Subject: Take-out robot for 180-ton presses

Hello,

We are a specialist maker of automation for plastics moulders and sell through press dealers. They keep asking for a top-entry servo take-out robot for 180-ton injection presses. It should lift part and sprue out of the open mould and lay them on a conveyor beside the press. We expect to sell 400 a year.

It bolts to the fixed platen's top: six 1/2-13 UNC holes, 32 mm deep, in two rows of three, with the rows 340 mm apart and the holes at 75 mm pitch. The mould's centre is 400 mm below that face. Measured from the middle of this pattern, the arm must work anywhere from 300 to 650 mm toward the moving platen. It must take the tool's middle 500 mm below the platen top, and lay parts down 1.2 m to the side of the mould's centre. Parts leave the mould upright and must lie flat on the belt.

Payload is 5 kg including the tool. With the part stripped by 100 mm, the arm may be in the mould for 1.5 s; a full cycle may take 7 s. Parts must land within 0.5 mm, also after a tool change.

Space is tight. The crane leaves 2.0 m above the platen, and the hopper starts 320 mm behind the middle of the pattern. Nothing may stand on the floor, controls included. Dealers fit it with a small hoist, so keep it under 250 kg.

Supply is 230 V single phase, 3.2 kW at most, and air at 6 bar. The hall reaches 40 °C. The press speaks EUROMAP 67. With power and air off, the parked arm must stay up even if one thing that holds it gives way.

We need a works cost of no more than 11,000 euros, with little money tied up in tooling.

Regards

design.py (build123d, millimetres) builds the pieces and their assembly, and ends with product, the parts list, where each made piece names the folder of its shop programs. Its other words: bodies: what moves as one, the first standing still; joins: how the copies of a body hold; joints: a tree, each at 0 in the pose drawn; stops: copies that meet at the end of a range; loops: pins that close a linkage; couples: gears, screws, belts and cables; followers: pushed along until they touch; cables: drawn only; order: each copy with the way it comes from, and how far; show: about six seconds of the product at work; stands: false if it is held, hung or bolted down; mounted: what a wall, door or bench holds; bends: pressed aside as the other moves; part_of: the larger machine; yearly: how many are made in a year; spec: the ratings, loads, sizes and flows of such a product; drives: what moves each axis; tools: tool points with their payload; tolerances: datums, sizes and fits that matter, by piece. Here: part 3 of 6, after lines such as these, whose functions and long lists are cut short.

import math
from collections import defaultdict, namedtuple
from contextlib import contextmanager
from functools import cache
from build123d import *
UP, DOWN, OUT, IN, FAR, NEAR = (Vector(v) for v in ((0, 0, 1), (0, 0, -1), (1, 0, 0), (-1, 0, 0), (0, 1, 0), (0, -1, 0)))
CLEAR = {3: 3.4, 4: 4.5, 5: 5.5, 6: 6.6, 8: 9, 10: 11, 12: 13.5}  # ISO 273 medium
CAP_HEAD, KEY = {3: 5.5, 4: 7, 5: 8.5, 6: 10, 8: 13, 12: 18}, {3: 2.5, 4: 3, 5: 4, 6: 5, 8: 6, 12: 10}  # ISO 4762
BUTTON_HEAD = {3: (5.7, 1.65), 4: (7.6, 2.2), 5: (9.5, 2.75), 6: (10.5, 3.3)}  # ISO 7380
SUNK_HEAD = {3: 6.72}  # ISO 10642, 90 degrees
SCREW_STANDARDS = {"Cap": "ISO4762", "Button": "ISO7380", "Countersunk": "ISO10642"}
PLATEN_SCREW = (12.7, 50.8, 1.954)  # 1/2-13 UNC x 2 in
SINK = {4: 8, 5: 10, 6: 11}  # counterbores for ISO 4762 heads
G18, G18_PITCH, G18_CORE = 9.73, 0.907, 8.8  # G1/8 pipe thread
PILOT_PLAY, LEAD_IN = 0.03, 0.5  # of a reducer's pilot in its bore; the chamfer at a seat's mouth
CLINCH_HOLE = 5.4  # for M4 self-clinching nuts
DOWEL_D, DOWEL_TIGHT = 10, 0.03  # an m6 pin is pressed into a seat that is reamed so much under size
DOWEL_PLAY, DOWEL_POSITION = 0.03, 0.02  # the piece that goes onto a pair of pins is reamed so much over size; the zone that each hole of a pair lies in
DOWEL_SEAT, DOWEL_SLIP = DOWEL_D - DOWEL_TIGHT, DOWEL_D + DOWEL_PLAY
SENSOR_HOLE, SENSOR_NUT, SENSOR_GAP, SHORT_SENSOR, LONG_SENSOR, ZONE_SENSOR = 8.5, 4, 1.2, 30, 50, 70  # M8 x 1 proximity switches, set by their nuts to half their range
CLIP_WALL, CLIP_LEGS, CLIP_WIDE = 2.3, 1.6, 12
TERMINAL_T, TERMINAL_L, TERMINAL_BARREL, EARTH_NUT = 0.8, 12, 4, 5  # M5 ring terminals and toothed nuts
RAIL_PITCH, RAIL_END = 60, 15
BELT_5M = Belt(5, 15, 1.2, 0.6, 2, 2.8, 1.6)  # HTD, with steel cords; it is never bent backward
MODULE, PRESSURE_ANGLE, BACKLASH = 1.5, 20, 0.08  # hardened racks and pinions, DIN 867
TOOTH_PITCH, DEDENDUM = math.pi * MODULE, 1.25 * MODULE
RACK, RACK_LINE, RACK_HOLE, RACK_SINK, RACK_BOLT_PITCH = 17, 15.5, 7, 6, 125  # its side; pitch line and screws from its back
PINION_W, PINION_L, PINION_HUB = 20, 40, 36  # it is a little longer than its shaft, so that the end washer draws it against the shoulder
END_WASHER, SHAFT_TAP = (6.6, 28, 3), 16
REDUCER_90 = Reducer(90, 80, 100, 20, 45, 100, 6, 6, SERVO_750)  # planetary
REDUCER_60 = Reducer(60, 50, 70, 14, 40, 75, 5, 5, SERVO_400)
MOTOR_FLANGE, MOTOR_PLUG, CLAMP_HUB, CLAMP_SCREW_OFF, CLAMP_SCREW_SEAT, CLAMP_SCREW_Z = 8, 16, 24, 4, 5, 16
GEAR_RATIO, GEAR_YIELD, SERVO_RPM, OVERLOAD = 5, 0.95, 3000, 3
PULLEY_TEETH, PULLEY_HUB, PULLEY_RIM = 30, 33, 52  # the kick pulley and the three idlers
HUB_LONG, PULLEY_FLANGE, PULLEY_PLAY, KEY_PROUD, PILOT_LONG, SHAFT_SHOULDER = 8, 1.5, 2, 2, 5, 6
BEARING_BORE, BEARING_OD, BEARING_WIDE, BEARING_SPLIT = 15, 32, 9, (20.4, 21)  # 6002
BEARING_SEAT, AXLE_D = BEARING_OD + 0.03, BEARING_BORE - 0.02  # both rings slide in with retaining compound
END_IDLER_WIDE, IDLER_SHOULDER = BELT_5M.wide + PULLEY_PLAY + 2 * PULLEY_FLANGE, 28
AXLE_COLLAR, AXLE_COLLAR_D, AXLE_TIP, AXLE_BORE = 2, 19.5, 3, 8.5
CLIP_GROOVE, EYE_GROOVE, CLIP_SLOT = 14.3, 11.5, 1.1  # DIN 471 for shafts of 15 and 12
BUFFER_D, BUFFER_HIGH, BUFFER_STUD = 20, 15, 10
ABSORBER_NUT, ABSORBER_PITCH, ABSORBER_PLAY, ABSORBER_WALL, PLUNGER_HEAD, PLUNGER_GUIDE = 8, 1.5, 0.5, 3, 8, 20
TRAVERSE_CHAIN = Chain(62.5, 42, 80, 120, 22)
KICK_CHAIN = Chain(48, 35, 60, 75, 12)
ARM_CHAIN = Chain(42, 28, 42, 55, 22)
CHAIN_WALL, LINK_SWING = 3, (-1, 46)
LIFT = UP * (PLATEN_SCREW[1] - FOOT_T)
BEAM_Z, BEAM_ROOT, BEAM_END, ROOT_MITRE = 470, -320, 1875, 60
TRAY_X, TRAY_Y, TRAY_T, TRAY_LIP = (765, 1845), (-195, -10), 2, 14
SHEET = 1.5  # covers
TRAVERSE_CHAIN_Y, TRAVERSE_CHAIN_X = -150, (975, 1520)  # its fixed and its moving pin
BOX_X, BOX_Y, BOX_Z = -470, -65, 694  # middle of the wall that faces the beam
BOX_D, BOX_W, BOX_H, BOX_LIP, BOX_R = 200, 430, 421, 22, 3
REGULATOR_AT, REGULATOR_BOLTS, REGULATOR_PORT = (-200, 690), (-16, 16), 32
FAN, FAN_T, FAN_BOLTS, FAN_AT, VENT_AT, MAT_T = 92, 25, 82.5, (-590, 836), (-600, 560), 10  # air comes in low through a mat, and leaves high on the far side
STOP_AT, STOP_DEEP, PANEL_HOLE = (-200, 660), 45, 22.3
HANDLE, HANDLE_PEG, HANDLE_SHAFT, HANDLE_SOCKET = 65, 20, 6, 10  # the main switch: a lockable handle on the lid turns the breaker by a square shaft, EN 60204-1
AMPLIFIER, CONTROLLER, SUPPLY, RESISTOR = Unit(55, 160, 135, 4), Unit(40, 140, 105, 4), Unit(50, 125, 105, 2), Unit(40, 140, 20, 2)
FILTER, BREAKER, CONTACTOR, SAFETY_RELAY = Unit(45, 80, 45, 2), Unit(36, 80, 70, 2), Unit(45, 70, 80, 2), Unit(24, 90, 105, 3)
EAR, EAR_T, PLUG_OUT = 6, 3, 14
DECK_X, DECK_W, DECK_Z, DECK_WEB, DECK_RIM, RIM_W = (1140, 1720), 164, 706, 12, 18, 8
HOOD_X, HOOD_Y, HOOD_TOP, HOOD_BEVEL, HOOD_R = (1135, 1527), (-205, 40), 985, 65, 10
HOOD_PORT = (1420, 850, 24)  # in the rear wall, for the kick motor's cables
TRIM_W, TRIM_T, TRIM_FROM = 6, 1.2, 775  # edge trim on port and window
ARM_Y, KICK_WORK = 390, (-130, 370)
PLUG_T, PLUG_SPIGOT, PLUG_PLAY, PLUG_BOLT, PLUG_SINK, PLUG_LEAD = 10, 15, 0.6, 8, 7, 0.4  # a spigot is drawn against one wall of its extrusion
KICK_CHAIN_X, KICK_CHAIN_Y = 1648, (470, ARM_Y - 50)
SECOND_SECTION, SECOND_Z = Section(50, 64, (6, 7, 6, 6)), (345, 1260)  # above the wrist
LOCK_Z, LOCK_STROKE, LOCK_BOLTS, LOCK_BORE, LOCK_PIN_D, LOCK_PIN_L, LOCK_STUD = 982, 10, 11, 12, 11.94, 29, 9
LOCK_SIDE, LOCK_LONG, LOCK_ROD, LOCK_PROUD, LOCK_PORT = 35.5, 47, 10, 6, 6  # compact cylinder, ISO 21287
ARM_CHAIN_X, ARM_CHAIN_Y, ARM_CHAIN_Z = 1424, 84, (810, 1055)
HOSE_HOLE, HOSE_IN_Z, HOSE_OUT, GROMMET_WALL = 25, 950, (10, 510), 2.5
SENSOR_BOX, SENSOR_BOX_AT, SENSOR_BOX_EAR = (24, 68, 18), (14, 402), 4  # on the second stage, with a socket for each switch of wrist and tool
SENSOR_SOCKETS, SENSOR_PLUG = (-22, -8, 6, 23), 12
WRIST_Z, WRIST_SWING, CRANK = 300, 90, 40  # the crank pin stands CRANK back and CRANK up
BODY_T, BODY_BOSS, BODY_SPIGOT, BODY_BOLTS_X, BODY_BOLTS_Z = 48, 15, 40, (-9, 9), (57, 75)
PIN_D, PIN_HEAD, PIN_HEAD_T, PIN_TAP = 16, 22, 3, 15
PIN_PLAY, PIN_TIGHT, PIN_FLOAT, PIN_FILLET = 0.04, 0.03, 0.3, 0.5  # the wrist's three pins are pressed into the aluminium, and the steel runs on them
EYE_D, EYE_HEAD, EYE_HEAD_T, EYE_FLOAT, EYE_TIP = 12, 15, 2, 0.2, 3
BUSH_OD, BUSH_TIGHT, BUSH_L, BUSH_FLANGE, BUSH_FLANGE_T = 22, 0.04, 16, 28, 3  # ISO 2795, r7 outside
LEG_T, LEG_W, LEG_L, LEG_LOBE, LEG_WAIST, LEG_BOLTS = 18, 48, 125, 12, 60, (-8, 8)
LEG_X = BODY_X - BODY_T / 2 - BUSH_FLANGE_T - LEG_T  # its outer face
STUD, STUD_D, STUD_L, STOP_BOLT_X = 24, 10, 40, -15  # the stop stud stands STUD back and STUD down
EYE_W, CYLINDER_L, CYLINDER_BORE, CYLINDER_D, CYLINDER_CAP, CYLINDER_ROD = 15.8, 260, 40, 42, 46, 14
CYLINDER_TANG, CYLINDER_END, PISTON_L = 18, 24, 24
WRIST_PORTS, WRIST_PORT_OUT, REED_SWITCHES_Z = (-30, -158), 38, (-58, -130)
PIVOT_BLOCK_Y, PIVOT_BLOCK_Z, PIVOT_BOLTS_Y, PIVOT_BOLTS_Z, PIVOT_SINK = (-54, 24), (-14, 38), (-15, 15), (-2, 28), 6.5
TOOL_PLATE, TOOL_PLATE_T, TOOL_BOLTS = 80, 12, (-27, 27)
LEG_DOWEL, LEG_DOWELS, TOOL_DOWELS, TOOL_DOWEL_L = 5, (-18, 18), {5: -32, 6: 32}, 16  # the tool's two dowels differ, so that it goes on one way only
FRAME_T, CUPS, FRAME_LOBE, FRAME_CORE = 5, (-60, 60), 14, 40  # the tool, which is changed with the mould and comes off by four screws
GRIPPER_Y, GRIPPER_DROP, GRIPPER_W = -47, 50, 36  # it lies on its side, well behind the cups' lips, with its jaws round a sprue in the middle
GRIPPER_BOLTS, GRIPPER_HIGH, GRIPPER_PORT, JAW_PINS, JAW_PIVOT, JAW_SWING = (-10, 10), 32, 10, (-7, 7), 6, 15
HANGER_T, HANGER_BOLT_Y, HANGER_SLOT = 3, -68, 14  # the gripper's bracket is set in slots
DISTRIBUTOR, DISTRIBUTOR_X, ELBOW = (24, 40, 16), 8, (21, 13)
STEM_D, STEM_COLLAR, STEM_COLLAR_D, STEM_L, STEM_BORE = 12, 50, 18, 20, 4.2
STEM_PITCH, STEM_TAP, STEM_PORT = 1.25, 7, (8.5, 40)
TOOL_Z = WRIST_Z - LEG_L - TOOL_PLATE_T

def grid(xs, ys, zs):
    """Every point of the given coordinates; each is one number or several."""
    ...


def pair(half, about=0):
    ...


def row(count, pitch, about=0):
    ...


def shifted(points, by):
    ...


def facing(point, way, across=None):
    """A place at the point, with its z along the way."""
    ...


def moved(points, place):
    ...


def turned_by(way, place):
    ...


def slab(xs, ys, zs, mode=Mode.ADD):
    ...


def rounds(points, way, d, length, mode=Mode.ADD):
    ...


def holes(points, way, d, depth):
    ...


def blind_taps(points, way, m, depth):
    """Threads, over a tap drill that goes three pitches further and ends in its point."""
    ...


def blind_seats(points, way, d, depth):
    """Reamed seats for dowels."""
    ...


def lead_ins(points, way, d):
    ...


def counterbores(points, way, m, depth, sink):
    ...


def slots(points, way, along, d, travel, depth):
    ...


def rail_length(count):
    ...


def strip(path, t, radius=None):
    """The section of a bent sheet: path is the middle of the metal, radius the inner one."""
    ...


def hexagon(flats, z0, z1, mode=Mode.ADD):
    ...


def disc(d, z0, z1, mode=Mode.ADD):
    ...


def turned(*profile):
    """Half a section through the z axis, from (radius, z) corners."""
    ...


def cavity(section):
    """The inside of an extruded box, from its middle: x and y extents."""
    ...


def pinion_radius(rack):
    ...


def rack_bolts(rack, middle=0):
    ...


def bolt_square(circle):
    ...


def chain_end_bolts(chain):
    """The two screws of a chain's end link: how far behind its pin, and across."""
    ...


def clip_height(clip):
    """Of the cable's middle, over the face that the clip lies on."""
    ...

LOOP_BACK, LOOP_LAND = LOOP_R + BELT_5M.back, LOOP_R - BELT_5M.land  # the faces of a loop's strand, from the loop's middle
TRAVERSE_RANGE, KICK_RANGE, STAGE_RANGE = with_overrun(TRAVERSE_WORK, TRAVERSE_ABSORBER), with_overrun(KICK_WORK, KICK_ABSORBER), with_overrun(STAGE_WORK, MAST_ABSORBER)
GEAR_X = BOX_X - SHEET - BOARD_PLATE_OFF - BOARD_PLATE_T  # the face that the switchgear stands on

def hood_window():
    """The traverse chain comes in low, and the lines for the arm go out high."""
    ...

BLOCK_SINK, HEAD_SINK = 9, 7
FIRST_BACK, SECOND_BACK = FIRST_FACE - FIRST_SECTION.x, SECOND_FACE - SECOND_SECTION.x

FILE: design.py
TOOL = Vector(LEG_X + TOOL_PLATE / 2, ARM_Y, TOOL_Z)  # the middle of the tool face
PIN_GRIP = BODY_T + 2 * BUSH_FLANGE_T + PIN_FLOAT
PIVOT_BLOCK_T = SECOND_BACK - LEG_X


def make_wrist_body():
    shoulder, wide = SECOND_Z[0] - WRIST_Z, SECOND_SECTION.y
    (low, high), (_, wall) = cavity(SECOND_SECTION)
    with BuildPart() as body:
        with BuildSketch(Plane.YZ) as side:
            Rectangle(wide, shoulder, align=(Align.CENTER, Align.MIN))
            Circle(BODY_BOSS)
            fillet(side.vertices().filter_by_position(Axis.X, -BODY_BOSS - 1, BODY_BOSS + 1), 4.2)
        extrude(amount=BODY_T / 2, both=True)
        with BuildSketch(Plane.XY.offset(shoulder)):
            with Locations((0, PLUG_PLAY / 2)):
                RectangleRounded(high - low - PLUG_PLAY, 2 * wall - PLUG_PLAY, 3)
        extrude(amount=BODY_SPIGOT)
        holes(grid(-BODY_T / 2, 0, 0), OUT, BUSH_OD, BODY_T)
        for way in (OUT, IN):
            lead_ins([-way * BODY_T / 2], way, BUSH_OD)
        blind_taps(grid(STOP_BOLT_X, pair(STUD), 0), UP, 6, 16)
        blind_taps(grid(BODY_BOLTS_X, wall, BODY_BOLTS_Z), NEAR, 5, 12)
    return body.part


def make_wrist_leg():
    half, crank, stud = LEG_W / 2, CRANK + LEG_LOBE, STUD + LEG_LOBE
    with BuildPart() as leg:
        with BuildSketch(Plane.YZ) as side:
            Polygon((half, -LEG_L), (half, half / 2), (LEG_LOBE - CRANK, crank), (-crank, crank), (-crank, CRANK - LEG_LOBE), (-stud, 0), (-stud, -stud), (-half, -LEG_WAIST), (-half, -LEG_L), align=None)
            fillet(side.vertices().filter_by_position(Axis.Y, -LEG_WAIST - 1, crank + 1), LEG_LOBE)
        extrude(amount=LEG_T)
        holes(grid(0, 0, 0), OUT, PIN_D, LEG_T)
        lead_ins(grid(0, 0, 0), OUT, PIN_D)
        holes(grid(0, -STUD, -STUD), OUT, DOWEL_SEAT, LEG_T)
        holes(grid(0, -CRANK, CRANK), OUT, EYE_D, LEG_T)
        lead_ins(grid(LEG_T, -CRANK, CRANK), IN, EYE_D)
        blind_taps(grid(LEG_T / 2, LEG_BOLTS, -LEG_L), UP, 6, 17)
        blind_seats(grid(LEG_T / 2, LEG_DOWELS, -LEG_L), UP, LEG_DOWEL + DOWEL_PLAY, 10)
    return leg.part


def make_wrist_pin():
    """z = 0 is the underside of its head; it is pressed into the leg, and its journal turns in the bushes."""
    seat, r, head, tip = (PIN_D + PIN_TIGHT) / 2, (PIN_D - PIN_PLAY) / 2, PIN_HEAD / 2, -LEG_T - PIN_GRIP
    with BuildPart() as pin:
        revolve(turned((0, tip), (r - LEAD_IN, tip), (r, tip + LEAD_IN), (r, 1 - LEG_T), (seat, 1 - LEG_T), (seat, 0), (head, 0), (head, PIN_HEAD_T), (0, PIN_HEAD_T)), Axis.Z)
        fillet(pin.edges().filter_by(GeomType.CIRCLE).filter_by_position(Axis.Z, -0.1, 0.1).sort_by(SortBy.RADIUS)[0], PIN_FILLET)
        blind_taps(grid(0, 0, tip), UP, 6, PIN_TAP)
    return pin.part


EYE_GRIP = LEG_T + EYE_W + EYE_FLOAT


@cache
def make_eye_pin():
    """Carries an eye of the wrist cylinder; z = 0 is the underside of its head, and a circlip keeps the eye on."""
    seat, r, groove, head, tip = (EYE_D + PIN_TIGHT) / 2, (EYE_D - PIN_PLAY) / 2, EYE_GROOVE / 2, EYE_HEAD / 2, -EYE_GRIP - EYE_TIP
    with BuildPart() as pin:
        revolve(turned((0, tip), (r - LEAD_IN, tip), (r, tip + LEAD_IN), (r, -EYE_GRIP - CLIP_SLOT), (groove, -EYE_GRIP - CLIP_SLOT), (groove, -EYE_GRIP), (r, -EYE_GRIP),
                       (r, 1 - LEG_T), (seat, 1 - LEG_T), (seat, 0), (head, 0), (head, EYE_HEAD_T), (0, EYE_HEAD_T)), Axis.Z)
        fillet(pin.edges().filter_by(GeomType.CIRCLE).filter_by_position(Axis.Z, -0.1, 0.1).sort_by(SortBy.RADIUS)[0], PIN_FILLET)
    return pin.part


def make_pivot_block():
    """Carries the wrist cylinder's rear eye; its origin lies on the second stage's outer face."""
    with BuildPart() as block:
        with BuildSketch(Plane.YZ):
            with Locations((sum(PIVOT_BLOCK_Y) / 2, sum(PIVOT_BLOCK_Z) / 2)):
                RectangleRounded(PIVOT_BLOCK_Y[1] - PIVOT_BLOCK_Y[0], PIVOT_BLOCK_Z[1] - PIVOT_BLOCK_Z[0], 5)
        extrude(amount=-PIVOT_BLOCK_T)
        holes(grid(0, -CRANK, 0), IN, EYE_D, PIVOT_BLOCK_T)
        holes(grid(0, -CRANK, 0), IN, EYE_HEAD + 2, PIVOT_BLOCK_T - LEG_T)
        lead_ins(grid(LEG_T - PIVOT_BLOCK_T, -CRANK, 0), IN, EYE_D)
        counterbores(grid(-PIVOT_BLOCK_T, PIVOT_BOLTS_Y, PIVOT_BOLTS_Z), OUT, 5, PIVOT_BLOCK_T, PIVOT_SINK)
    return block.part


LEG_HOLES, LEG_DOWEL_HOLES = grid((LEG_T - TOOL_PLATE) / 2, LEG_BOLTS, 0), grid((LEG_T - TOOL_PLATE) / 2, LEG_DOWELS, 0)
HANGER_HOLES = grid(GRIPPER_BOLTS, HANGER_BOLT_Y, 0)
DISTRIBUTOR_HOLES = grid(DISTRIBUTOR_X, pair(DISTRIBUTOR[1] / 2 - 5), 0)


def make_tool_plate():
    with BuildPart() as plate:
        with BuildSketch():
            RectangleRounded(TOOL_PLATE, TOOL_PLATE, 4)
        extrude(amount=TOOL_PLATE_T)
        counterbores(LEG_HOLES, UP, 6, TOOL_PLATE_T, HEAD_SINK)
        holes(grid(TOOL_BOLTS, TOOL_BOLTS, 0), UP, 6, TOOL_PLATE_T)
        holes(DISTRIBUTOR_HOLES, UP, 4, TOOL_PLATE_T)
        holes(LEG_DOWEL_HOLES, UP, LEG_DOWEL - DOWEL_TIGHT, TOOL_PLATE_T)
        for d, y in TOOL_DOWELS.items():
            holes(grid(0, y, 0), UP, d - DOWEL_TIGHT, TOOL_PLATE_T)
    return plate.part

def make_tool_frame():
    """Four arms for the cups and one for the sprue gripper; z = 0 is its underside."""
    with BuildPart() as frame:
        with BuildSketch():
            Rectangle(2 * FRAME_CORE, 2 * FRAME_CORE)
            for angle in (45, -45):
                SlotCenterToCenter(2 * math.hypot(*CUPS), 2 * FRAME_LOBE, rotation=angle)
            with Locations((0, HANGER_BOLT_Y / 2)):
                RectangleRounded(GRIPPER_W, 24 - HANGER_BOLT_Y, 5)
        extrude(amount=FRAME_T)
        holes(grid(CUPS, CUPS, 0), UP, STEM_D + 0.5, FRAME_T)
        holes(grid(TOOL_BOLTS, TOOL_BOLTS, 0), UP, CLEAR[6], FRAME_T)
        holes(HANGER_HOLES, UP, 4, FRAME_T)
        for d, y in TOOL_DOWELS.items():
            holes(grid(0, y, 0), UP, d + DOWEL_PLAY, FRAME_T)
    return frame.part


def make_gripper_hanger():
    """Its origin is the middle of the frame's underside."""
    t, y = HANGER_T, GRIPPER_Y - HANGER_T / 2
    with BuildPart() as hanger:
        extrude(Plane.YZ * strip([(HANGER_BOLT_Y - HANGER_SLOT - 2, -t / 2), (y, -t / 2), (y, -GRIPPER_DROP - 10)], t), amount=GRIPPER_W / 2, both=True)
        slots(HANGER_HOLES, DOWN, FAR, CLEAR[4], HANGER_SLOT, t)
        holes(grid(GRIPPER_BOLTS, GRIPPER_Y, -GRIPPER_DROP), NEAR, CLEAR[4], t)
    return hanger.part


@cache
def make_cup_stem():
    """z = 0 bears on the frame's underside; the cup screws in below, the hose elbow above."""
    r, collar, neck, bore = STEM_D / 2, STEM_COLLAR_D / 2, STEM_D / 2 - 1, STEM_BORE / 2
    with BuildPart() as stem:
        revolve(turned((bore, -STEM_COLLAR), (collar - 0.5, -STEM_COLLAR), (collar, 0.5 - STEM_COLLAR), (collar, 0), (neck, 0), (neck, 2.5), (r, 2.5), (r, STEM_L - 0.8), (r - 0.8, STEM_L), (bore, STEM_L)), Axis.Z)
        disc(G18, -STEM_COLLAR, STEM_PORT[0] - STEM_COLLAR, Mode.SUBTRACT)  # G1/8
        disc(G18_CORE, -STEM_COLLAR, STEM_PORT[1] - STEM_COLLAR, Mode.SUBTRACT)
        disc(5, STEM_L - STEM_TAP, STEM_L, Mode.SUBTRACT)
    return stem.part


# ================================================================ bought pieces: fasteners and bearings


def screw_solid(d, length, head, key):
    tip = 0.12 * d
    with BuildPart() as screw:
        revolve(turned((0, -length), (d / 2 - tip, -length), (d / 2, tip - length), (d / 2, 0), (head / 2, 0), (head / 2, 0.9 * d), (0.45 * head, d), (0, d)), Axis.Z)
        hexagon(key, 0.45 * d, d, Mode.SUBTRACT)
    return screw.part


@cache
def make_cap_screw(m, length):
    return screw_solid(m, length, CAP_HEAD[m], KEY[m])


@cache
def make_platen_screw():
    d, length, _ = PLATEN_SCREW
    return screw_solid(d, length, 1.5 * d, 0.75 * d)


@cache
def make_sunk_screw(m, length):
    """z = 0 is the top of its head."""
    head, tip = SUNK_HEAD[m] / 2, 0.1 * m
    with BuildPart() as screw:
        revolve(turned((0, 0), (0, -length), (m / 2 - tip, -length), (m / 2, tip - length), (m / 2, m / 2 - head), (head, 0)), Axis.Z)
        hexagon(KEY[m] * 0.8, -0.4 * m, 0, Mode.SUBTRACT)
    return screw.part


@cache
def make_button_screw(m, length):
    (head, high), tip = BUTTON_HEAD[m], 0.12 * m
    with BuildPart() as screw:
        with BuildSketch(Plane.XZ):
            with BuildLine():
                Polyline((0.2 * head, high), (0, high), (0, -length), (m / 2 - tip, -length), (m / 2, tip - length), (m / 2, 0), (head / 2, 0), (head / 2, 0.15 * high))
                RadiusArc((0.2 * head, high), (head / 2, 0.15 * high), 0.6 * head)
            make_face()
        revolve(axis=Axis.Z)
        hexagon(KEY[m] * 0.8, 0.35 * high, high, Mode.SUBTRACT)
    return screw.part


@cache
def make_stop_bolt():
    with BuildPart() as bolt:
        disc(6, -25, 0)
        hexagon(10, 0, 4)
    return bolt.part


@cache
def make_set_screw():
    with BuildPart() as screw:
        revolve(turned((0, -6), (1.9, -6), (2.5, -5.4), (2.5, 0), (0, 0)), Axis.Z)
        hexagon(2.5, -2.3, 0, Mode.SUBTRACT)
    return screw.part


@cache
def make_nut(d, flats, high):
    with BuildPart() as nut:
        hexagon(flats, 0, high)
        disc(d, 0, high, Mode.SUBTRACT)
    return nut.part


@cache
def make_lock_nut():
    with BuildPart() as nut:
        hexagon(7, 0, 3.2)
        disc(6.4, 3.2, 5)
        disc(4, 0, 5, Mode.SUBTRACT)
    return nut.part


@cache
def make_earth_nut():
    with BuildPart() as nut:
        disc(11.8, 0, 1)
        hexagon(8, 0, EARTH_NUT)
        disc(5, 0, EARTH_NUT, Mode.SUBTRACT)
    return nut.part


@cache
def make_ring(bore, outside, high):
    """Washers, spacers and bearing rings."""
    with BuildPart() as ring:
        disc(outside, 0, high)
        disc(bore, 0, high, Mode.SUBTRACT)
    return ring.part


@cache
def make_dowel(d, length):
    with BuildPart() as dowel:
        disc(d, 0, length)
        chamfer(dowel.edges().filter_by(GeomType.CIRCLE), d / 10)
    return dowel.part


@cache
def make_clinch_nut():
    with BuildPart() as nut:
        revolve(turned((2, -0.9), (CLINCH_HOLE / 2, -0.9), (CLINCH_HOLE / 2, 0), (3.95, 0), (3.95, 2), (2, 2)), Axis.Z)
    return nut.part


@cache
def make_standoff(m, flats, high):
    with BuildPart() as standoff:
        hexagon(flats, 0, high)
        disc(m, -6, 0)
        disc(m, high - 7, high, Mode.SUBTRACT)
    return standoff.part


@cache
def make_circlip(groove):
    inner = groove / 2
    with BuildPart() as clip:
        with BuildSketch():
            with Locations((0, 0.4)):
                Circle(inner + 1.8)
            with Locations((0, -inner - 1)):
                RectangleRounded(10, 4.6, 1)
            Circle(inner, mode=Mode.SUBTRACT)
            Rectangle(3.3, 2 * inner, align=(Align.CENTER, Align.MAX), mode=Mode.SUBTRACT)
            with Locations((-3.3, -inner - 1.3), (3.3, -inner - 1.3)):
                Circle(0.85, mode=Mode.SUBTRACT)
        extrude(amount=1)
    return clip.part


@cache
def make_bush():
    """z = 0 is the underside of its flange."""
    bore, r, flange = PIN_D / 2, (BUSH_OD + BUSH_TIGHT) / 2, BUSH_FLANGE / 2
    with BuildPart() as bush:
        revolve(turned((bore, BUSH_FLANGE_T - BUSH_L), (r - 0.4, BUSH_FLANGE_T - BUSH_L), (r, BUSH_FLANGE_T - BUSH_L + 0.4), (r, 0), (flange, 0), (flange, BUSH_FLANGE_T), (bore + PIN_FILLET, BUSH_FLANGE_T), (bore, BUSH_FLANGE_T - PIN_FILLET)), Axis.Z)
    return bush.part


@cache
def make_buffer():
    with BuildPart() as buffer:
        disc(BUFFER_D, 0, BUFFER_HIGH)
        fillet(buffer.edges().sort_by(Axis.Z)[-1], 3)
        disc(6, -BUFFER_STUD, 0)
    return buffer.part


@cache
def make_plunger(absorber, play=0):
    """Head, rod and piston, run out; z = 0 is the absorber's stop collar."""
    travel = absorber.stroke if play else 0
    with BuildPart() as plunger:
        disc(absorber.thread - 2 * ABSORBER_WALL + play, absorber.stroke - PLUNGER_HEAD - travel, absorber.stroke)
        disc(absorber.rod + play, -PLUNGER_GUIDE, absorber.stroke)
        disc(2 * absorber.rod + play, -PLUNGER_GUIDE - PLUNGER_HEAD - travel, -PLUNGER_GUIDE)
    return plunger.part


@cache
def make_absorber(absorber):
    """Its threaded body; z = 0 is the stop collar."""
    with BuildPart() as tube:
        disc(absorber.thread, -absorber.long, 0)
        chamfer(tube.edges().filter_by(GeomType.CIRCLE), 1)
        add(make_plunger(absorber, 0.1), mode=Mode.SUBTRACT)
    return tube.part


def make_absorber_nut(absorber):
    return make_nut(absorber.thread, absorber.flats, ABSORBER_NUT)


# ================================================================ bought pieces: guides, drives, belts and chains


def rail_section(guide, play):
    w, n, h = guide.wide / 2 + play, guide.waist / 2 + play, guide.high
    half = [(w, -play), (w, 0.45 * h), (n, 0.58 * h), (n, 0.68 * h), (w, 0.8 * h), (w, 0.95 * h + play), (w - 0.05 * h, h + play)]
    with BuildSketch(Plane.YZ) as section:
        Polygon(*half, *[(-y, z) for y, z in half[::-1]], align=None)
    return section.sketch


@cache
def make_rail(guide, count):
    with BuildPart() as rail:
        extrude(rail_section(guide, 0), amount=rail_length(count) / 2, both=True)
        holes(grid(row(count, RAIL_PITCH), 0, guide.high), DOWN, guide.hole, guide.high)
        holes(grid(row(count, RAIL_PITCH), 0, guide.high), DOWN, guide.head, guide.sink)
    return rail.part


def block_holes(guide):
    return grid(pair(guide.along / 2), pair(guide.across / 2), guide.total)


@cache
def make_block(guide):
    """A ball block with its two wipers; z = 0 is the rail's underside."""
    with BuildPart() as block:
        slab(pair(guide.steel_long / 2), pair(guide.block_wide / 2), (guide.gap, guide.total))
        slab(pair(guide.block_long / 2), pair(guide.block_wide / 2 - 0.7), (guide.gap, guide.total - 1.2))
        extrude(rail_section(guide, 0.05), amount=guide.block_long / 2, both=True, mode=Mode.SUBTRACT)
        holes(block_holes(guide), DOWN, guide.screw, guide.deep)
    return block.part


def motor_plugs(servo):
    """Where the power lead and the encoder lead leave a motor, along its x."""
    return grid(servo.side / 2 + MOTOR_PLUG, 0, (servo.long - 45, servo.long - 13))


def rotor_core(servo, play):
    disc(servo.shaft + play, -servo.reach, servo.long - 10 + play)
    disc(servo.side / 2 + 2 * play, 18 - play, 0.55 * servo.long + play)


@cache
def make_motor(servo):
    """Stator, housing, encoder and plugs; z = 0 is the flange, and the shaft points down."""
    corners = grid(bolt_square(servo.circle), bolt_square(servo.circle), 0)
    with BuildPart() as motor:
        with BuildSketch():
            RectangleRounded(servo.side, servo.side, 4)
        extrude(amount=servo.long - 26)
        holes(shifted(corners, UP * MOTOR_FLANGE), UP, 2 * servo.screw + 2, servo.long)
        for corner in corners:  # the corners are relieved for the screws
            slab((corner.X, 2 * corner.X), (corner.Y - math.copysign(servo.screw + 1, corner.Y), 2 * corner.Y), (MOTOR_FLANGE, servo.long), Mode.SUBTRACT)
            slab((corner.X - math.copysign(servo.screw + 1, corner.X), 2 * corner.X), (corner.Y, 2 * corner.Y), (MOTOR_FLANGE, servo.long), Mode.SUBTRACT)
        disc(servo.side - 6, servo.long - 26, servo.long)
        disc(servo.pilot, -3, 0)
        for plug in motor_plugs(servo):
            slab((servo.side / 2 - 6, plug.X), pair(11), pair(9, plug.Z))
        holes(corners, UP, CLEAR[servo.screw], MOTOR_FLANGE)
        add(make_rotor(servo, 0.1), mode=Mode.SUBTRACT)
    return motor.part


@cache
def make_rotor(servo, play=0):
    with BuildPart() as rotor:
        rotor_core(servo, play)
    return rotor.part


def reducer_holes(reducer):
    """Tapped holes in the output face and in the motor's face."""
    out, motor = bolt_square(reducer.circle), bolt_square(reducer.servo.circle)
    return grid(out, out, 0), grid(motor, motor, reducer.long)


def clamp_screw(reducer):
    """Where the head of the input hub's screw bears."""
    return Vector(reducer.servo.shaft / 2 + CLAMP_SCREW_OFF, CLAMP_SCREW_SEAT, reducer.long - CLAMP_SCREW_Z)


@cache
def make_reducer(reducer):
    """Housing and ring gear; z = 0 is the output face."""
    servo, neck = reducer.servo, reducer.long - reducer.servo.reach
    with BuildPart() as housing:
        with BuildSketch():
            RectangleRounded(reducer.side, reducer.side, 5)
        extrude(amount=18)
        disc(reducer.side - 2, 18, neck)
        with BuildSketch(Plane.XY.offset(neck)):
            RectangleRounded(servo.side, servo.side, 4)
        extrude(amount=servo.reach)
        disc(reducer.pilot, -PILOT_LONG, 0)
        disc(servo.pilot + 0.05, reducer.long - 4, reducer.long, Mode.SUBTRACT)
        disc(servo.shaft + CLAMP_HUB + 1, neck - 6, reducer.long, Mode.SUBTRACT)
        holes([clamp_screw(reducer)], FAR, 10, servo.side)
        disc(0.7 * reducer.side + 1, 19.9, neck - 6, Mode.SUBTRACT)
        disc(reducer.shaft + 5.1, -PILOT_LONG, 20, Mode.SUBTRACT)
        front, back = reducer_holes(reducer)
        holes(front, UP, reducer.screw, 14)
        holes(back, DOWN, servo.screw, 14)
    return housing.part


@cache
def make_planet_carrier(reducer):
    """The output shaft with its key and its tapped centre."""
    neck = reducer.long - reducer.servo.reach
    with BuildPart() as carrier:
        disc(reducer.shaft, -reducer.reach, -SHAFT_SHOULDER)
        disc(reducer.shaft + 5, -SHAFT_SHOULDER, 20)
        disc(0.7 * reducer.side, 20, neck - 6.1)
        disc(12.1, neck - 20, neck, Mode.SUBTRACT)
        slab((0, reducer.shaft / 2 + KEY_PROUD), pair(reducer.key / 2), (3 - reducer.reach, -SHAFT_SHOULDER - 1))
        disc(reducer.screw, -reducer.reach, SHAFT_TAP - reducer.reach, Mode.SUBTRACT)
    return carrier.part


@cache
def make_sun_shaft(reducer):
    """The input: a clamping hub for the motor's shaft, and the sun wheel."""
    servo, neck = reducer.servo, reducer.long - reducer.servo.reach
    with BuildPart() as sun:
        disc(12, neck - 19.9, neck - 5)
        disc(servo.shaft + CLAMP_HUB, neck - 5, reducer.long - 6)
        disc(servo.shaft, neck, reducer.long, Mode.SUBTRACT)
        slab((0, servo.side), pair(0.75), (neck, reducer.long), Mode.SUBTRACT)
        holes([clamp_screw(reducer)], FAR, SINK[5] - 1, servo.side)
        holes([clamp_screw(reducer)], NEAR, CLEAR[5], CLAMP_SCREW_SEAT)
        holes([clamp_screw(reducer)], NEAR, 5, servo.side)
    return sun.part


def keyed_bore(reducer, z0, z1):
    disc(reducer.shaft, z0, z1, Mode.SUBTRACT)
    slab((0, reducer.shaft / 2 + KEY_PROUD + 0.3), pair(reducer.key / 2), (z0, z1), Mode.SUBTRACT)


def involute_wheel(teeth):
    """A tooth lies on the x axis."""
    r, pressure = teeth * MODULE / 2, math.radians(PRESSURE_ANGLE)
    base, root, tip = r * math.cos(pressure), r - DEDENDUM, r + MODULE
    start = max(base, root + 0.3)

    def flank(radius, tooth, side):
        roll = math.acos(base / max(radius, start))
        half = (TOOTH_PITCH - BACKLASH) / (4 * r) + math.tan(pressure) - pressure - math.tan(roll) + roll
        angle = 2 * math.pi * tooth / teeth + side * half
        return radius * math.cos(angle), radius * math.sin(angle)

    with BuildSketch() as wheel:
        with BuildLine():
            for k in range(teeth):
                ThreePointArc(*[flank(radius, k, -1) for radius in (start, r, tip)])
                Line(flank(tip, k, -1), flank(tip, k, 1))
                ThreePointArc(*[flank(radius, k, 1) for radius in (tip, r, start)])
                Polyline(flank(start, k, 1), flank(root, k, 1), flank(root, k + 1, -1), flank(start, k + 1, -1))
        make_face()
    return wheel.sketch


def make_pinion(rack):
    """z = 0 is the hub's end, which lies on the shaft's shoulder."""
    with BuildPart() as pinion:
        extrude(Plane.XY.offset(-PINION_L) * involute_wheel(rack.pinion), amount=PINION_W, dir=UP)
        disc(PINION_HUB, PINION_W - PINION_L, 0)
        keyed_bore(REDUCER_90, -PINION_L, 0)
    return pinion.part


def make_rack(rack):
    """Along x, with a gap in the middle; y = 0 is its back."""
    lean, root, (x0, x1) = math.tan(math.radians(PRESSURE_ANGLE)), RACK_LINE - DEDENDUM, pair(rack.teeth * TOOTH_PITCH / 2)
    foot, top = (TOOTH_PITCH - BACKLASH) / 4 + DEDENDUM * lean, (TOOTH_PITCH - BACKLASH) / 4 - MODULE * lean
    teeth = [(x + dx, y) for x in row(rack.teeth, -TOOTH_PITCH) for dx, y in ((foot, root), (top, RACK), (-top, RACK), (-foot, root))]
    with BuildPart() as bar:
        with BuildSketch():
            Polygon((x0, root), (x0, 0), (x1, 0), (x1, root), *teeth, align=None)
        extrude(amount=RACK)
        counterbores(grid(rack_bolts(rack), RACK_HOLE, RACK), DOWN, 5, RACK, RACK_SINK)
    return bar.part


PULLEY_TOP = END_IDLER_WIDE / 2 + HUB_LONG


def toothed_rim(middle):
    """Teeth and flanges of a wheel for the 5M belt."""
    half = END_IDLER_WIDE / 2 - PULLEY_FLANGE
    with BuildSketch(Plane.XY.offset(middle)) as teeth:
        Circle(LOOP_LAND)
        with PolarLocations(LOOP_LAND, PULLEY_TEETH):
            SlotOverall(2 * BELT_5M.tooth + 0.4, BELT_5M.root + 0.2, mode=Mode.SUBTRACT)
    extrude(teeth.sketch, amount=half, both=True)
    for flange in pair(half + PULLEY_FLANGE / 2, middle):
        disc(PULLEY_RIM, *pair(PULLEY_FLANGE / 2, flange))


def make_kick_pulley():
    """z = 0 is the belt's middle; the hub points up, the keyway along x."""
    with BuildPart() as wheel:
        toothed_rim(0)
        disc(PULLEY_HUB, 0, PULLEY_TOP)
        keyed_bore(REDUCER_60, -PULLEY_TOP, PULLEY_TOP)
        holes(grid(0, 0, PULLEY_TOP - HUB_LONG / 2), OUT, 5, PULLEY_HUB)
    return wheel.part


@cache
def make_end_idler():
    with BuildPart() as wheel:
        toothed_rim(END_IDLER_WIDE / 2)
        disc(IDLER_SHOULDER, 0, END_IDLER_WIDE, Mode.SUBTRACT)
        for z, way in ((0, UP), (END_IDLER_WIDE, DOWN)):
            holes(grid(0, 0, z), way, BEARING_SEAT, BEARING_WIDE)
            lead_ins(grid(0, 0, z), way, BEARING_SEAT)
    return wheel.part


def tooth_line(belt, first, last, land, way):
    """The toothed edge of a straight belt, from one tooth gap to another."""
    return [((k + 0.5) * belt.pitch + dx, land + way * dy) for k in range(first, last) for dx, dy in ((-belt.root / 2, 0), (-belt.tip / 2, belt.tooth), (belt.tip / 2, belt.tooth), (belt.root / 2, 0))]


def make_belt_loop(centres):
    """A belt round wheels at x = 0 and x = centres; no teeth where it wraps them"""
    teeth = tooth_line(BELT_5M, 3, round(centres / BELT_5M.pitch) - 3, -LOOP_LAND, 1)
    with BuildPart() as loop:
        with BuildSketch():
            with Locations((centres / 2, 0)):
                SlotCenterToCenter(centres, 2 * LOOP_BACK)
            Polygon((0, -LOOP_LAND), *teeth, (centres, -LOOP_LAND), (centres, LOOP_LAND), *[(x, -y) for x, y in teeth[::-1]], (0, LOOP_LAND), align=None, mode=Mode.SUBTRACT)
            with Locations((0, 0), (centres, 0)):
                Circle(LOOP_LAND, mode=Mode.SUBTRACT)
        extrude(amount=BELT_5M.wide / 2, both=True)
    return loop.part


@cache
def make_chain_link(chain, end=None):
    """From its eyes at x = 0 to its pins a pitch further; +z is the inside of the bend. The fixed end has no eyes, the moving end no pins."""
    p, r, w, t = chain.pitch, chain.high / 2, chain.wide / 2, CHAIN_WALL
    rear, front, pin = 0.36 * chain.high, p - 0.36 * chain.high, chain.high / 4
    frame = {None: (rear, front), "fixed": (0, front), "moving": (rear, p)}[end]
    room = {None: (t - r, r - t), "fixed": (t - r, r), "moving": (-r, r - t)}[end]
    with BuildPart() as link:
        slab(frame, pair(w), pair(r))
        slab(frame, pair(w - 2 * t), room, Mode.SUBTRACT)
        for way in (FAR, NEAR):
            if end != "moving":
                holes([OUT * p - way * w], way, chain.high + 0.6, t + 0.2)
                slab((front, p), (-way.Y * (w - t - 0.2), -way.Y * (w - 2 * t)), pair(r))
                rounds([OUT * p - way * (w - t - 0.2)], way, chain.high, t - 0.2)
                rounds([OUT * p - way * w], way, pin, t + 0.2)
            if end != "fixed":
                holes([-way * (w - t)], way, chain.high + 0.6, t)
                slab((0, rear), (-way.Y * w, -way.Y * (w - t)), pair(r))
                rounds([-way * w], way, chain.high, t)
                holes([-way * w], way, pin + 0.2, t)
        if end:
            behind, across = chain_end_bolts(chain)
            holes(grid(behind if end == "moving" else p - behind, across, -r), UP, CLEAR[4], chain.high)
    return link.part


# ================================================================ bought pieces: air


@cache
def make_wrist_barrel():
    """Hangs from its eye at the origin."""
    rear = -CYLINDER_TANG - CYLINDER_END
    front = rear - PISTON_L - 2 * CRANK
    with BuildPart() as barrel:
        rounds([IN * EYE_W / 2], OUT, 2 * EYE_D, EYE_W)
        slab(pair(EYE_W / 2), pair(EYE_D), (-CYLINDER_TANG, 0))
        disc(CYLINDER_CAP, -CYLINDER_TANG, rear)
        disc(CYLINDER_D, rear, front)
        disc(CYLINDER_CAP, front, front - CYLINDER_END)
        disc(32, front, front - CYLINDER_END - 8)
        rounds(grid(0, 0, WRIST_PORTS), FAR, 14, WRIST_PORT_OUT)
        disc(CYLINDER_BORE, rear + 0.5, front - 0.5, Mode.SUBTRACT)
        disc(CYLINDER_ROD + 0.1, front, -CYLINDER_L, Mode.SUBTRACT)
        holes([IN * EYE_W / 2], OUT, EYE_D, EYE_W)
    return barrel.part


@cache
def make_wrist_rod():
    """Rod end, lock nut, rod and piston; the eye lies at the origin."""
    top = CYLINDER_L - CYLINDER_TANG - CYLINDER_END
    with BuildPart() as rod:
        rounds([IN * EYE_W / 2], OUT, 2 * EYE_D + 4, EYE_W)
        disc(15, 0, 44)
        hexagon(17, 44, 50)
        disc(CYLINDER_ROD, 50, top)
        disc(CYLINDER_BORE - 0.1, top - PISTON_L, top)
        holes([IN * EYE_W / 2], OUT, EYE_D, EYE_W)
    return rod.part


@cache
def make_reed_switch():
    with BuildPart() as switch:
        disc(CYLINDER_D + 1.2, -4, 4)
        slab((0, CYLINDER_D), pair(CYLINDER_D), pair(4), Mode.SUBTRACT)
        slab((-CYLINDER_D / 2 - 9, 1 - CYLINDER_D / 2), pair(4), pair(12))
        disc(CYLINDER_D, -12, 12, Mode.SUBTRACT)
    return switch.part


@cache
def make_lock_cylinder():
    """z = 0 is its front face."""
    with BuildPart() as body:
        with BuildSketch():
            RectangleRounded(LOCK_SIDE, LOCK_SIDE, 4)
        extrude(amount=LOCK_LONG)
        rounds(grid(0, 0, LOCK_PORT), IN, 8, LOCK_SIDE / 2 + 12)
        slab((-LOCK_SIDE / 2 - 3, 0), pair(2), (LOCK_LONG / 2, LOCK_LONG - 2))  # the piston's switch
        holes(grid(pair(LOCK_BOLTS), pair(LOCK_BOLTS), 0), UP, 4.2, LOCK_LONG)
        disc(20, 8, LOCK_LONG - 8, Mode.SUBTRACT)
        disc(LOCK_ROD + 0.1, 0, 8, Mode.SUBTRACT)
    return body.part


@cache
def make_lock_rod():
    with BuildPart() as rod:
        disc(LOCK_ROD, -LOCK_PROUD, 8 + LOCK_STROKE)
        disc(19.9, 8 + LOCK_STROKE, LOCK_LONG - 8)
        disc(6, -LOCK_PROUD, 12 - LOCK_PROUD, Mode.SUBTRACT)
    return rod.part


@cache
def make_gripper():
    """Hangs from z = 0."""
    with BuildPart() as body:
        with BuildSketch():
            RectangleRounded(GRIPPER_W, 20, 3)
        extrude(amount=-GRIPPER_HIGH)
        slab(pair(GRIPPER_W / 2), pair(5), (-GRIPPER_HIGH, 2 * JAW_PIVOT - GRIPPER_HIGH), Mode.SUBTRACT)
        rounds(grid(JAW_PINS, -5, JAW_PIVOT - GRIPPER_HIGH), FAR, 3, 10)
        rounds(grid(0, 0, -GRIPPER_PORT), IN, 8, GRIPPER_W / 2 + 10)
        holes(grid(GRIPPER_BOLTS, 0, 0), DOWN, 4, 9)
    return body.part


@cache
def make_gripper_jaw():
    """Turns about y at its origin, and grips toward +x."""
    with BuildPart() as jaw:
        with BuildSketch(Plane.XZ):
            Polygon((-4, 0), (-1, -26), (5, -26), (5, -16), (3, -12), (4, 0), align=None)
            Circle(4.5)
            Circle(1.53, mode=Mode.SUBTRACT)
        extrude(amount=4.9, both=True)
    return jaw.part


@cache
def make_cup():
    """z = 0 seats on the stem."""
    folds = [(7, -5), (11, -8), (28, -15), (19, -23), (30, -36), (28.4, -36), (16.5, -23), (24.5, -15.5), (8, -11), (2.5, -11), (2.5, -5)]
    with BuildPart() as cup:
        disc(G18, 0, 7.5)
        hexagon(14, -5, 0)
        revolve(turned(*folds), Axis.Z)
        disc(5, -5, 7.5, Mode.SUBTRACT)
    return cup.part


@cache
def make_elbow():
    with BuildPart() as elbow:
        disc(5, -4, 0)
        hexagon(8, 0, 4)
        disc(9, 4, 18)
        rounds(grid(0, 0, ELBOW[1]), OUT, 8.6, ELBOW[0])
        holes(grid(0, 0, -4), UP, 2.5, ELBOW[1] + 5)
        holes(grid(0, 0, ELBOW[1]), OUT, 2.5, ELBOW[0])
    return elbow.part


@cache
def make_distributor():
    wide, long, high = DISTRIBUTOR
    with BuildPart() as block:
        slab(pair(wide / 2), pair(long / 2), (0, high))
        rounds(grid(pair(6), pair(6), high) + grid(0, 0, high), UP, 7, 6)
        holes(grid(0, pair(long / 2 - 5), 0), UP, CLEAR[4], high)
    return block.part


@cache
def make_air_unit(size, slices):
    """A base with a screw ear at each end, and its valves side by side."""
    long, wide, high = size
    with BuildPart() as unit:
        slab(pair(long / 2 + 2 * EAR), pair(wide / 2), (0, EAR_T))
        slab(pair(long / 2), pair(wide / 2), (0, 0.45 * high))
        for x in row(slices, long / slices):
            slab(pair(long / slices / 2 - 1, x), pair(wide / 2 - 2), (0, high))
        holes(grid(pair(long / 2 + EAR), 0, 0), UP, CLEAR[4], EAR_T)
    return unit.part


@cache
def make_regulator():
    """Its bracket lies on z = 0; y is up."""
    with BuildPart() as unit:
        slab(pair(22), (0, 38), (0, 2))
        slab(pair(20), pair(20), (2, 42))
        rounds(grid(0, 20, 22), FAR, 24, 30)  # knob
        rounds(grid(0, -20, 22), NEAR, 34, 62)  # bowl
        rounds(grid(0, -82, 22), NEAR, 10, 10)  # drain
        rounds(grid(-REGULATOR_PORT, 0, 22), OUT, 15, 2 * REGULATOR_PORT)
        disc(32, 42, 54)  # gauge
        holes(grid(REGULATOR_BOLTS, 30, 0), UP, CLEAR[4], 2)
    return unit.part


# ================================================================ bought pieces: electrics


@cache
def make_switch(length):
    """z = 0 is its sensing face."""
    with BuildPart() as switch:
        disc(8, 0, length)
        chamfer(switch.edges().filter_by(GeomType.CIRCLE), 0.5)
    return switch.part


def unit_ports(unit):
    """The plugs on a unit's front, from the top down."""
    return grid(0, row(unit.ports, -0.8 * unit.high / unit.ports), unit.deep + PLUG_OUT)


@cache
def make_unit(unit):
    """Switchgear: z = 0 lies on the mounting plate, y is up."""
    with BuildPart() as gear:
        slab(pair(unit.wide / 2), pair(unit.high / 2 + 2 * EAR), (0, EAR_T))
        slab(pair(unit.wide / 2), pair(unit.high / 2), (0, unit.deep))
        for port in unit_ports(unit):
            slab(pair(0.3 * unit.wide), pair(0.3 * unit.high / unit.ports, port.Y), (unit.deep, port.Z))
        if unit is AMPLIFIER:  # cooling fins
            for z in row(6, 10, 40):
                slab((unit.wide / 2 - 14, unit.wide / 2), pair(unit.high / 2), pair(3, z), Mode.SUBTRACT)
        holes(grid(0, pair(unit.high / 2 + EAR), 0), UP, CLEAR[4], EAR_T)
    return gear.part


@cache
def make_fan():
    with BuildPart() as fan:
        with BuildSketch():
            RectangleRounded(FAN, FAN, 5)
            Circle(FAN / 2 - 2, mode=Mode.SUBTRACT)
            Circle(18)
        extrude(amount=FAN_T)
        with Locations((0, 0, FAN_T / 2)):
            with PolarLocations(30.5, 7):
                Box(28, 22, 1.5, rotation=(40, 0, 0))
        holes(grid(pair(FAN_BOLTS / 2), pair(FAN_BOLTS / 2), 0), UP, CLEAR[4], FAN_T)
    return fan.part


def make_filter_mat():
    """A slatted frame with its mat; z = 0 lies on the wall."""
    with BuildPart() as frame:
        with BuildSketch():
            RectangleRounded(FAN, FAN, 5)
        extrude(amount=MAT_T)
        slab(pair(35), pair(39), (0, 2), Mode.SUBTRACT)
        slots(grid(0, row(7, 10), MAT_T), DOWN, OUT, 7, 60, 2)
        holes(grid(pair(FAN_BOLTS / 2), pair(FAN_BOLTS / 2), 0), UP, CLEAR[4], MAT_T)
    return frame.part


def make_sensor_box():
    """z = 0 lies on the second stage; its sockets, with their plugs on, stand in a row along y."""
    wide, long, high = SENSOR_BOX
    with BuildPart() as box:
        slab(pair(wide / 2), pair(long / 2 + 2 * EAR), (0, SENSOR_BOX_EAR))
        slab(pair(wide / 2), pair(long / 2), (0, high))
        rounds(grid(0, SENSOR_SOCKETS[:-1], high), UP, 10, SENSOR_PLUG)
        rounds(grid(0, SENSOR_SOCKETS[-1], high), UP, 14, SENSOR_PLUG)
        holes(grid(0, pair(long / 2 + EAR), 0), UP, CLEAR[4], SENSOR_BOX_EAR)
    return box.part


def edge_trim(opening):
    """Clips on the edge of an opening in the hood, whose sheet lies from z = 0 to SHEET; y is up from the deck."""
    with BuildSketch() as lips:
        offset(opening, TRIM_W)
        add(offset(opening, -TRIM_T, mode=Mode.PRIVATE), mode=Mode.SUBTRACT)
        with Locations((0, TRIM_FROM - DECK_Z)):
            Rectangle(HOOD_TOP, HOOD_TOP, align=(Align.CENTER, Align.MAX), mode=Mode.SUBTRACT)
    with BuildSketch() as sheet:
        add(lips.sketch)
        add(opening, mode=Mode.SUBTRACT)
    with BuildPart() as trim:
        extrude(Plane.XY.offset(-TRIM_T) * lips.sketch, amount=SHEET + 2 * TRIM_T, dir=UP)
        extrude(sheet.sketch, amount=SHEET, dir=UP, mode=Mode.SUBTRACT)
    return trim.part


def make_port_trim():
    with BuildSketch() as port:
        SlotCenterToCenter(2 * (HOOD_PORT[1] - DECK_Z), HOOD_PORT[2], rotation=90)
    return edge_trim(port.sketch)


def make_window_trim():
    return edge_trim(hood_window())


@cache
def make_gland(gland):
    """z = 0 lies on the wall's outside."""
    with BuildPart() as body:
        disc(gland.thread, -gland.entry, 0)
        hexagon(gland.flats, 0, 0.25 * gland.high)
        disc(0.85 * gland.flats, 0, gland.high)
        hexagon(gland.flats, 0.4 * gland.high, 0.8 * gland.high)
        disc(gland.bore, -gland.entry, gland.high, Mode.SUBTRACT)
    return body.part


@cache
def make_p_clip(clip):
    """Band and lining as one; z = 0 lies under its screw, and the cable runs along y at -x."""
    loop = grid(-clip.reach, -CLIP_WIDE / 2, clip_height(clip))
    with BuildPart() as band:
        slab((-clip.reach, CLIP_WIDE / 2), pair(CLIP_WIDE / 2), (0, CLIP_LEGS))
        rounds(loop, FAR, 2 * clip_height(clip) - 0.2, CLIP_WIDE)
        holes(loop, FAR, clip.bore, CLIP_WIDE)
        disc(5.3, 0, CLIP_LEGS, Mode.SUBTRACT)
    return band.part


@cache
def make_grommet():
    """z = 0 lies on the wall's outside."""
    r, wall, t = HOSE_HOLE / 2, SECOND_SECTION.walls[0], GROMMET_WALL
    with BuildPart() as grommet:
        revolve(turned((r - t, 2), (r - t, -wall - t), (r - 1, -wall - t), (r + 1, -wall), (r, -wall), (r, 0), (r + t, 0), (r + t, 2)), Axis.Z)
    return grommet.part


@cache
def make_ring_terminal():
    """The wire leaves along x."""
    with BuildPart() as terminal:
        disc(9.5, 0, TERMINAL_T)
        slab((0, TERMINAL_L), pair(1.7), (0, TERMINAL_T))
        rounds(grid(TERMINAL_L, 0, TERMINAL_BARREL / 2 + 0.1), IN, TERMINAL_BARREL, 4.8)
        disc(5.3, 0, TERMINAL_T, Mode.SUBTRACT)
    return terminal.part


def make_breaker():
    """With the shaft of its rotary drive, which reaches through the lid into the handle."""
    tip = GEAR_X - BOX_X + BOX_D + SHEET + HANDLE_SOCKET - 2
    with BuildPart() as breaker:
        add(make_unit(BREAKER))
        slab(pair(HANDLE_SHAFT / 2), pair(HANDLE_SHAFT / 2), (BREAKER.deep, tip))
    return breaker.part


def make_isolator_handle():
    """z = 0 lies on the lid's outside, y is up; a peg keeps its plate from turning."""
    socket = pair(HANDLE_SHAFT / 2 + 0.2)
    with BuildPart() as handle:
        with BuildSketch():
            RectangleRounded(HANDLE, HANDLE, 5)
        extrude(amount=6)
        disc(56, 6, 18)
        slab(pair(7), pair(27), (18, 36))
        disc(22, -13, 0)
        rounds(grid(0, HANDLE_PEG, 0), DOWN, 3, SHEET)
        slab(socket, socket, (-13, HANDLE_SOCKET), Mode.SUBTRACT)
        holes(grid(-7, -18, 27), OUT, 8, 14)  # for a padlock
    return handle.part


@cache
def make_stop_button():
    with BuildPart() as button:
        revolve(turned((0, -13), (11, -13), (11, 0), (14.75, 0), (14.75, 11), (11, 11), (11, 26), (20, 26), (20, 34), (14, 39), (0, 39)), Axis.Z)
    return button.part


@cache
def make_stop_contacts():
    """The button's nut and contact block; z = 0 lies on the panel's inside."""
    with BuildPart() as block:
        disc(29, 0, 14)
        slab(pair(15), pair(20), (14, STOP_DEEP))
        disc(22, 0, 13, Mode.SUBTRACT)
    return block.part


# ================================================================ assembly: where each copy lies, on which body, and in what order it goes in

PLACES, BODIES, JOINS, JOINTS, COUPLES, LOOPS = defaultdict(list), defaultdict(list), [], [], [], []
FASTENERS, FOLLOWERS, STOPS, BENCHES, MOVING = {}, [], [], [[]], ["frame"]


def listed(vector):
    return [round(v, 4) for v in Vector(vector)]


def copies(name, places):
    first = len(PLACES[name])
    PLACES[name] += [Location(LIFT) * (Location(p) if isinstance(p, Vector) else p) for p in places]
    names = [f"{name}-{k + 1}" for k in range(first, len(PLACES[name]))]
    BODIES[MOVING[-1]] += names
    return names


def step(names, way=None, travel=60, **how):
    BENCHES[-1].append({"put": list(names), **({"from": listed(way), "travel": travel} if way else {}), **how})


def put(name, places, way=None, travel=60, **how):
    names = copies(name, places)
    step(names, way, travel, **how)
    return names


@contextmanager
def body(name):
    MOVING.append(name)
    yield
    MOVING.pop()


@contextmanager
def bench(name, way=None, travel=60, **how):
    """What goes in here is built aside, and then fitted as one."""
    BENCHES.append([])
    yield
    steps = BENCHES.pop()
    BENCHES[-1].append({"group": name, "steps": steps})
    step([f"@{name}"], way, travel, **how)


def screws(m, length, points, way, head="Cap", reach=0):
    """Their heads bear at the points, and their shanks go along the way."""
    name = f"{head} screw M{m}x{length}"
    FASTENERS[name] = {"bought": f"{SCREW_STANDARDS[head]} M{m}x{length}"}
    return put(name, [facing(p, -way) for p in points], -way, length + reach + 10)


def buttons(m, length, points, way):
    return screws(m, length, points, way, "Button")


def join(kind, one, others):
    JOINS.extend([one, other, kind] for other in others)


def joint(name, kind, on, at, axis, moves=None, **more):
    JOINTS.append({"name": name, "type": kind, "on": on, "moves": moves or name, "at": listed(LIFT + at), "axis": listed(axis), **more})


def switches(name, faces, way, near, far):
    """Proximity switches that look against the way, held by a nut at near and one at far from their faces."""
    put(name, [facing(p, way) for p in faces], way)
    put("Switch nut", [facing(p + way * near, -way) for p in faces], -way, near + 5)
    put("Switch nut", [facing(p + way * far, way) for p in faces], way, SHORT_SENSOR)


def p_clips(clip, points, way, across, m, length):
    """They lie on the points, with their loops against across."""
    put(f"P-clip {clip.bore}", [facing(p, way, across) for p in points], way, 20)
    buttons(m, length, shifted(points, way * CLIP_LEGS), -way)


def rails(name, guide, count, places, length):
    for place in places:
        way = turned_by(UP, place)
        put(name, [place], way, 30)
        screws(guide.screw, length, moved(grid(row(count, RAIL_PITCH), 0, guide.high - guide.sink), place), -way)

def idler_on_axle(name, point, way, screw):
    """An idler on two bearings and its axle, which stands on the point and is screwed to what lies behind."""
    seat, on, wide = facing(point + way * AXLE_COLLAR, way), MOVING[-1], END_IDLER_WIDE
    with bench(name, way, 150):
        with body(name):
            wheel, = put("End idler", [seat])
        inner = []
        for z, side in ((0, -way), (wide - BEARING_WIDE, way)):
            inner += copies("Bearing inner ring", [seat * Pos(0, 0, z)])
            with body(name):
                outer = copies("Bearing outer ring", [seat * Pos(0, 0, z)])
            step(inner[-1:] + outer, side, 20)
            join("glue", wheel, outer)
        shaft, = put("Short axle", [facing(point, way)], -way, wide + 15)
        join("glue", shaft, inner)
        join("snap", shaft, put("Circlip", [seat * Pos(0, 0, wide)], way, 10))
    screws(8, screw, [point + way * (AXLE_COLLAR + wide + AXLE_TIP)], -way)
    joint(name, "hinge", on, point + way * (AXLE_COLLAR + wide / 2), way)
    return wheel


def gearmotor(axis, wheel, motor, servo, reducer, place):
    """A servo motor on its reducer, whose output face is the place; wheel is the body that it turns."""
    way, flange, on, size = turned_by(UP, place), place * Pos(0, 0, reducer.long), MOVING[-1], reducer.side
    parts = copies(f"Reducer {size}", [place])
    with body(wheel):
        carrier, = copies(f"Planet carrier {size}", [facing(place.position, way)])
    with body(f"{axis} rotor"):
        sun, = copies(f"Sun shaft {size}", [place])
        rotor, = copies(f"{motor} rotor", [flange])
    step(parts + [carrier, sun])
    step(copies(motor, [flange]) + [rotor], way)
    screws(servo.screw, 20, moved(shifted(reducer_holes(reducer)[1], UP * MOTOR_FLANGE), place), -way)
    with body(f"{axis} rotor"):
        screws(5, 16, moved([clamp_screw(reducer)], place), turned_by(NEAR, place), reach=servo.side / 2)
    join("clamp", sun, [rotor])
    for name in (wheel, f"{axis} rotor"):
        joint(name, "hinge", on, place.position, way)
    COUPLES.append({"follows": f"{axis} rotor", "drive": wheel, "ratio": GEAR_RATIO, "between": [sun, carrier], "unit": True})
    MOTORS[axis] = flange


def end_washer(point, way):
    put("End washer", [facing(point, way)], way, 15)
    buttons(6, 16, [point + way * END_WASHER[2]], -way)


def pinion(axis, rack, face, way, sense):
    """Keyed on the shaft of the reducer whose output face looks against the way, and drawn against its shoulder."""
    title, shoulder = axis.capitalize(), face - way * SHAFT_SHOULDER
    with body(f"{axis} pinion"):
        wheel, = put(f"{title} pinion", [facing(shoulder, way)], -way, 50)
        end_washer(shoulder - way * PINION_L, -way)
    COUPLES.append({"follows": f"{axis} pinion", "drive": axis, "ratio": sense * math.degrees(1 / pinion_radius(rack)), "between": [wheel, f"{title} rack-1"]})


def rack_on(name, rack, place):
    way = turned_by(UP, place)
    put(name, [place], way, 30)
    screws(5, 20, moved(grid(rack_bolts(rack), RACK_HOLE, RACK - RACK_SINK), place), -way)


def end_stop(axis, end, absorber, collar, way, seats, striker):
    """An absorber whose plunger points along the way; its two nuts lie on a bracket's faces, at seats behind its collar."""
    title, name, place, on = axis.capitalize(), f"{axis} absorber {end + 1}", facing(collar, way), MOVING[-1]
    tube, = copies(f"{title} absorber", [place])
    with body(name):
        plunger, = copies(f"{title} plunger", [place])
    step([tube, plunger], way, absorber.long)
    for seat, side in zip(seats, (way, -way)):
        put(f"{title} absorber nut", [facing(collar - way * seat, side)], side, absorber.long)
    joint(name, "slide", on, collar, -way, range=[0, absorber.stroke])
    FOLLOWERS.append({"joint": name, "between": [plunger, striker], "toward": -1})
    STOPS.append({"joint": axis, "at": {"traverse": TRAVERSE_RANGE, "kick": KICK_RANGE, "vertical": STAGE_RANGE}[axis][end], "between": [striker, tube]})


# ---------------------------------------------------------------- energy chains

Run = namedtuple("Run", "name chain place end axis gain fixed moving")
TRAVERSE_RUN = Run("Traverse", TRAVERSE_CHAIN, facing((TRAVERSE_CHAIN_X[0], TRAVERSE_CHAIN_Y, BEAM_Z + TRAVERSE_CHAIN.high / 2), UP, OUT), TRAVERSE_CHAIN_X[1] - TRAVERSE_CHAIN_X[0], "traverse", 1, "frame", "carriage")
KICK_RUN = Run("Kick", KICK_CHAIN, facing((KICK_CHAIN_X, KICK_CHAIN_Y[0], DECK_Z + KICK_CHAIN.high / 2), UP, FAR), KICK_CHAIN_Y[1] - KICK_CHAIN_Y[0], "kick", 1, "carriage", "kick plate")
ARM_RUN = Run("Arm", ARM_CHAIN, facing((ARM_CHAIN_X, ARM_Y + ARM_CHAIN_Y, ARM_CHAIN_Z[0]), IN, UP), ARM_CHAIN_Z[1] - ARM_CHAIN_Z[0], "vertical", 2, "kick plate", "second stage")


@cache
def chain_pins(chain, end):
    """A chain's pins, along and inward from the fixed one, when the moving one lies end along."""
    def walk(straight):
        def point(s):
            angle = (s - straight) / chain.radius
            if angle < 0:
                return s, 0
            if angle < math.pi:
                return straight + chain.radius * math.sin(angle), chain.radius * (1 - math.cos(angle))
            return straight - (angle - math.pi) * chain.radius, 2 * chain.radius

        pins, s = [(0, 0)], 0
        for _ in range(chain.links):
            arc = chain.pitch
            for _ in range(8):
                arc += chain.pitch - math.dist(point(s + arc), pins[-1])
            s += arc
            pins.append(point(s))
        return pins

    straight = (chain.links * chain.pitch - math.pi * chain.radius + end) / 2
    for _ in range(8):
        straight += (end - walk(straight)[-1][0]) / 2
    return walk(straight)


def chain_headings(chain, end):
    pins = chain_pins(chain, end)
    return [math.degrees(math.atan2(abs(b[1] - a[1]), b[0] - a[0])) for a, b in zip(pins, pins[1:])]


def chain_bends(run, travel):
    headings = chain_headings(run.chain, run.end + run.gain * travel)
    return [b - a for a, b in zip([0] + headings, headings)]


def link_name(run, k):
    return f"{run.name.lower()} link {k + 1}"


def link_places(run):
    pins, headings = chain_pins(run.chain, run.end), chain_headings(run.chain, run.end)
    return [run.place * Location((x, 0, z), (0, -heading, 0)) for (x, z), heading in zip(pins, headings)]


def end_places(run):
    return run.place * Pos(-run.chain.pitch, 0, 0), run.place * Location((run.end, 0, 2 * run.chain.radius), (0, 180, 0))


def energy_chain(run, fixed_screws):
    chain, (fixed, moving), axis, inward = run.chain, end_places(run), turned_by(NEAR, run.place), turned_by(UP, run.place)
    behind, across = chain_end_bolts(chain)
    floor = chain.high / 2 - CHAIN_WALL
    with body(run.fixed):
        put(f"{run.name} chain fixed end", [fixed], inward, chain.high)
        fixed_screws(moved(grid(chain.pitch - behind, across, -floor), fixed), -inward)
    with body(run.moving):
        put(f"{run.name} chain moving end", [moving], inward, chain.high)
        buttons(4, 8, moved(grid(behind, across, floor), moving), -inward)
    for k, (place, bend) in enumerate(zip(link_places(run), chain_bends(run, 0))):
        with body(link_name(run, k)):
            put(f"{run.name} chain link", [place], in_place="opened")
        joint(link_name(run, k), "hinge", link_name(run, k - 1) if k else run.fixed, place.position, axis, limp=True, range=[round(swing - bend, 3) for swing in (LINK_SWING if k else (0, LINK_SWING[1]))])
    LOOPS.append({"between": [link_name(run, chain.links - 1), run.moving], "at": listed(LIFT + moving.position), "axis": listed(axis)})


def through_tray(points, way):
    buttons(4, 12, points, way)
    put("Lock nut", [facing(p + way * (CHAIN_WALL + TRAY_T), way) for p in points], way, 15)
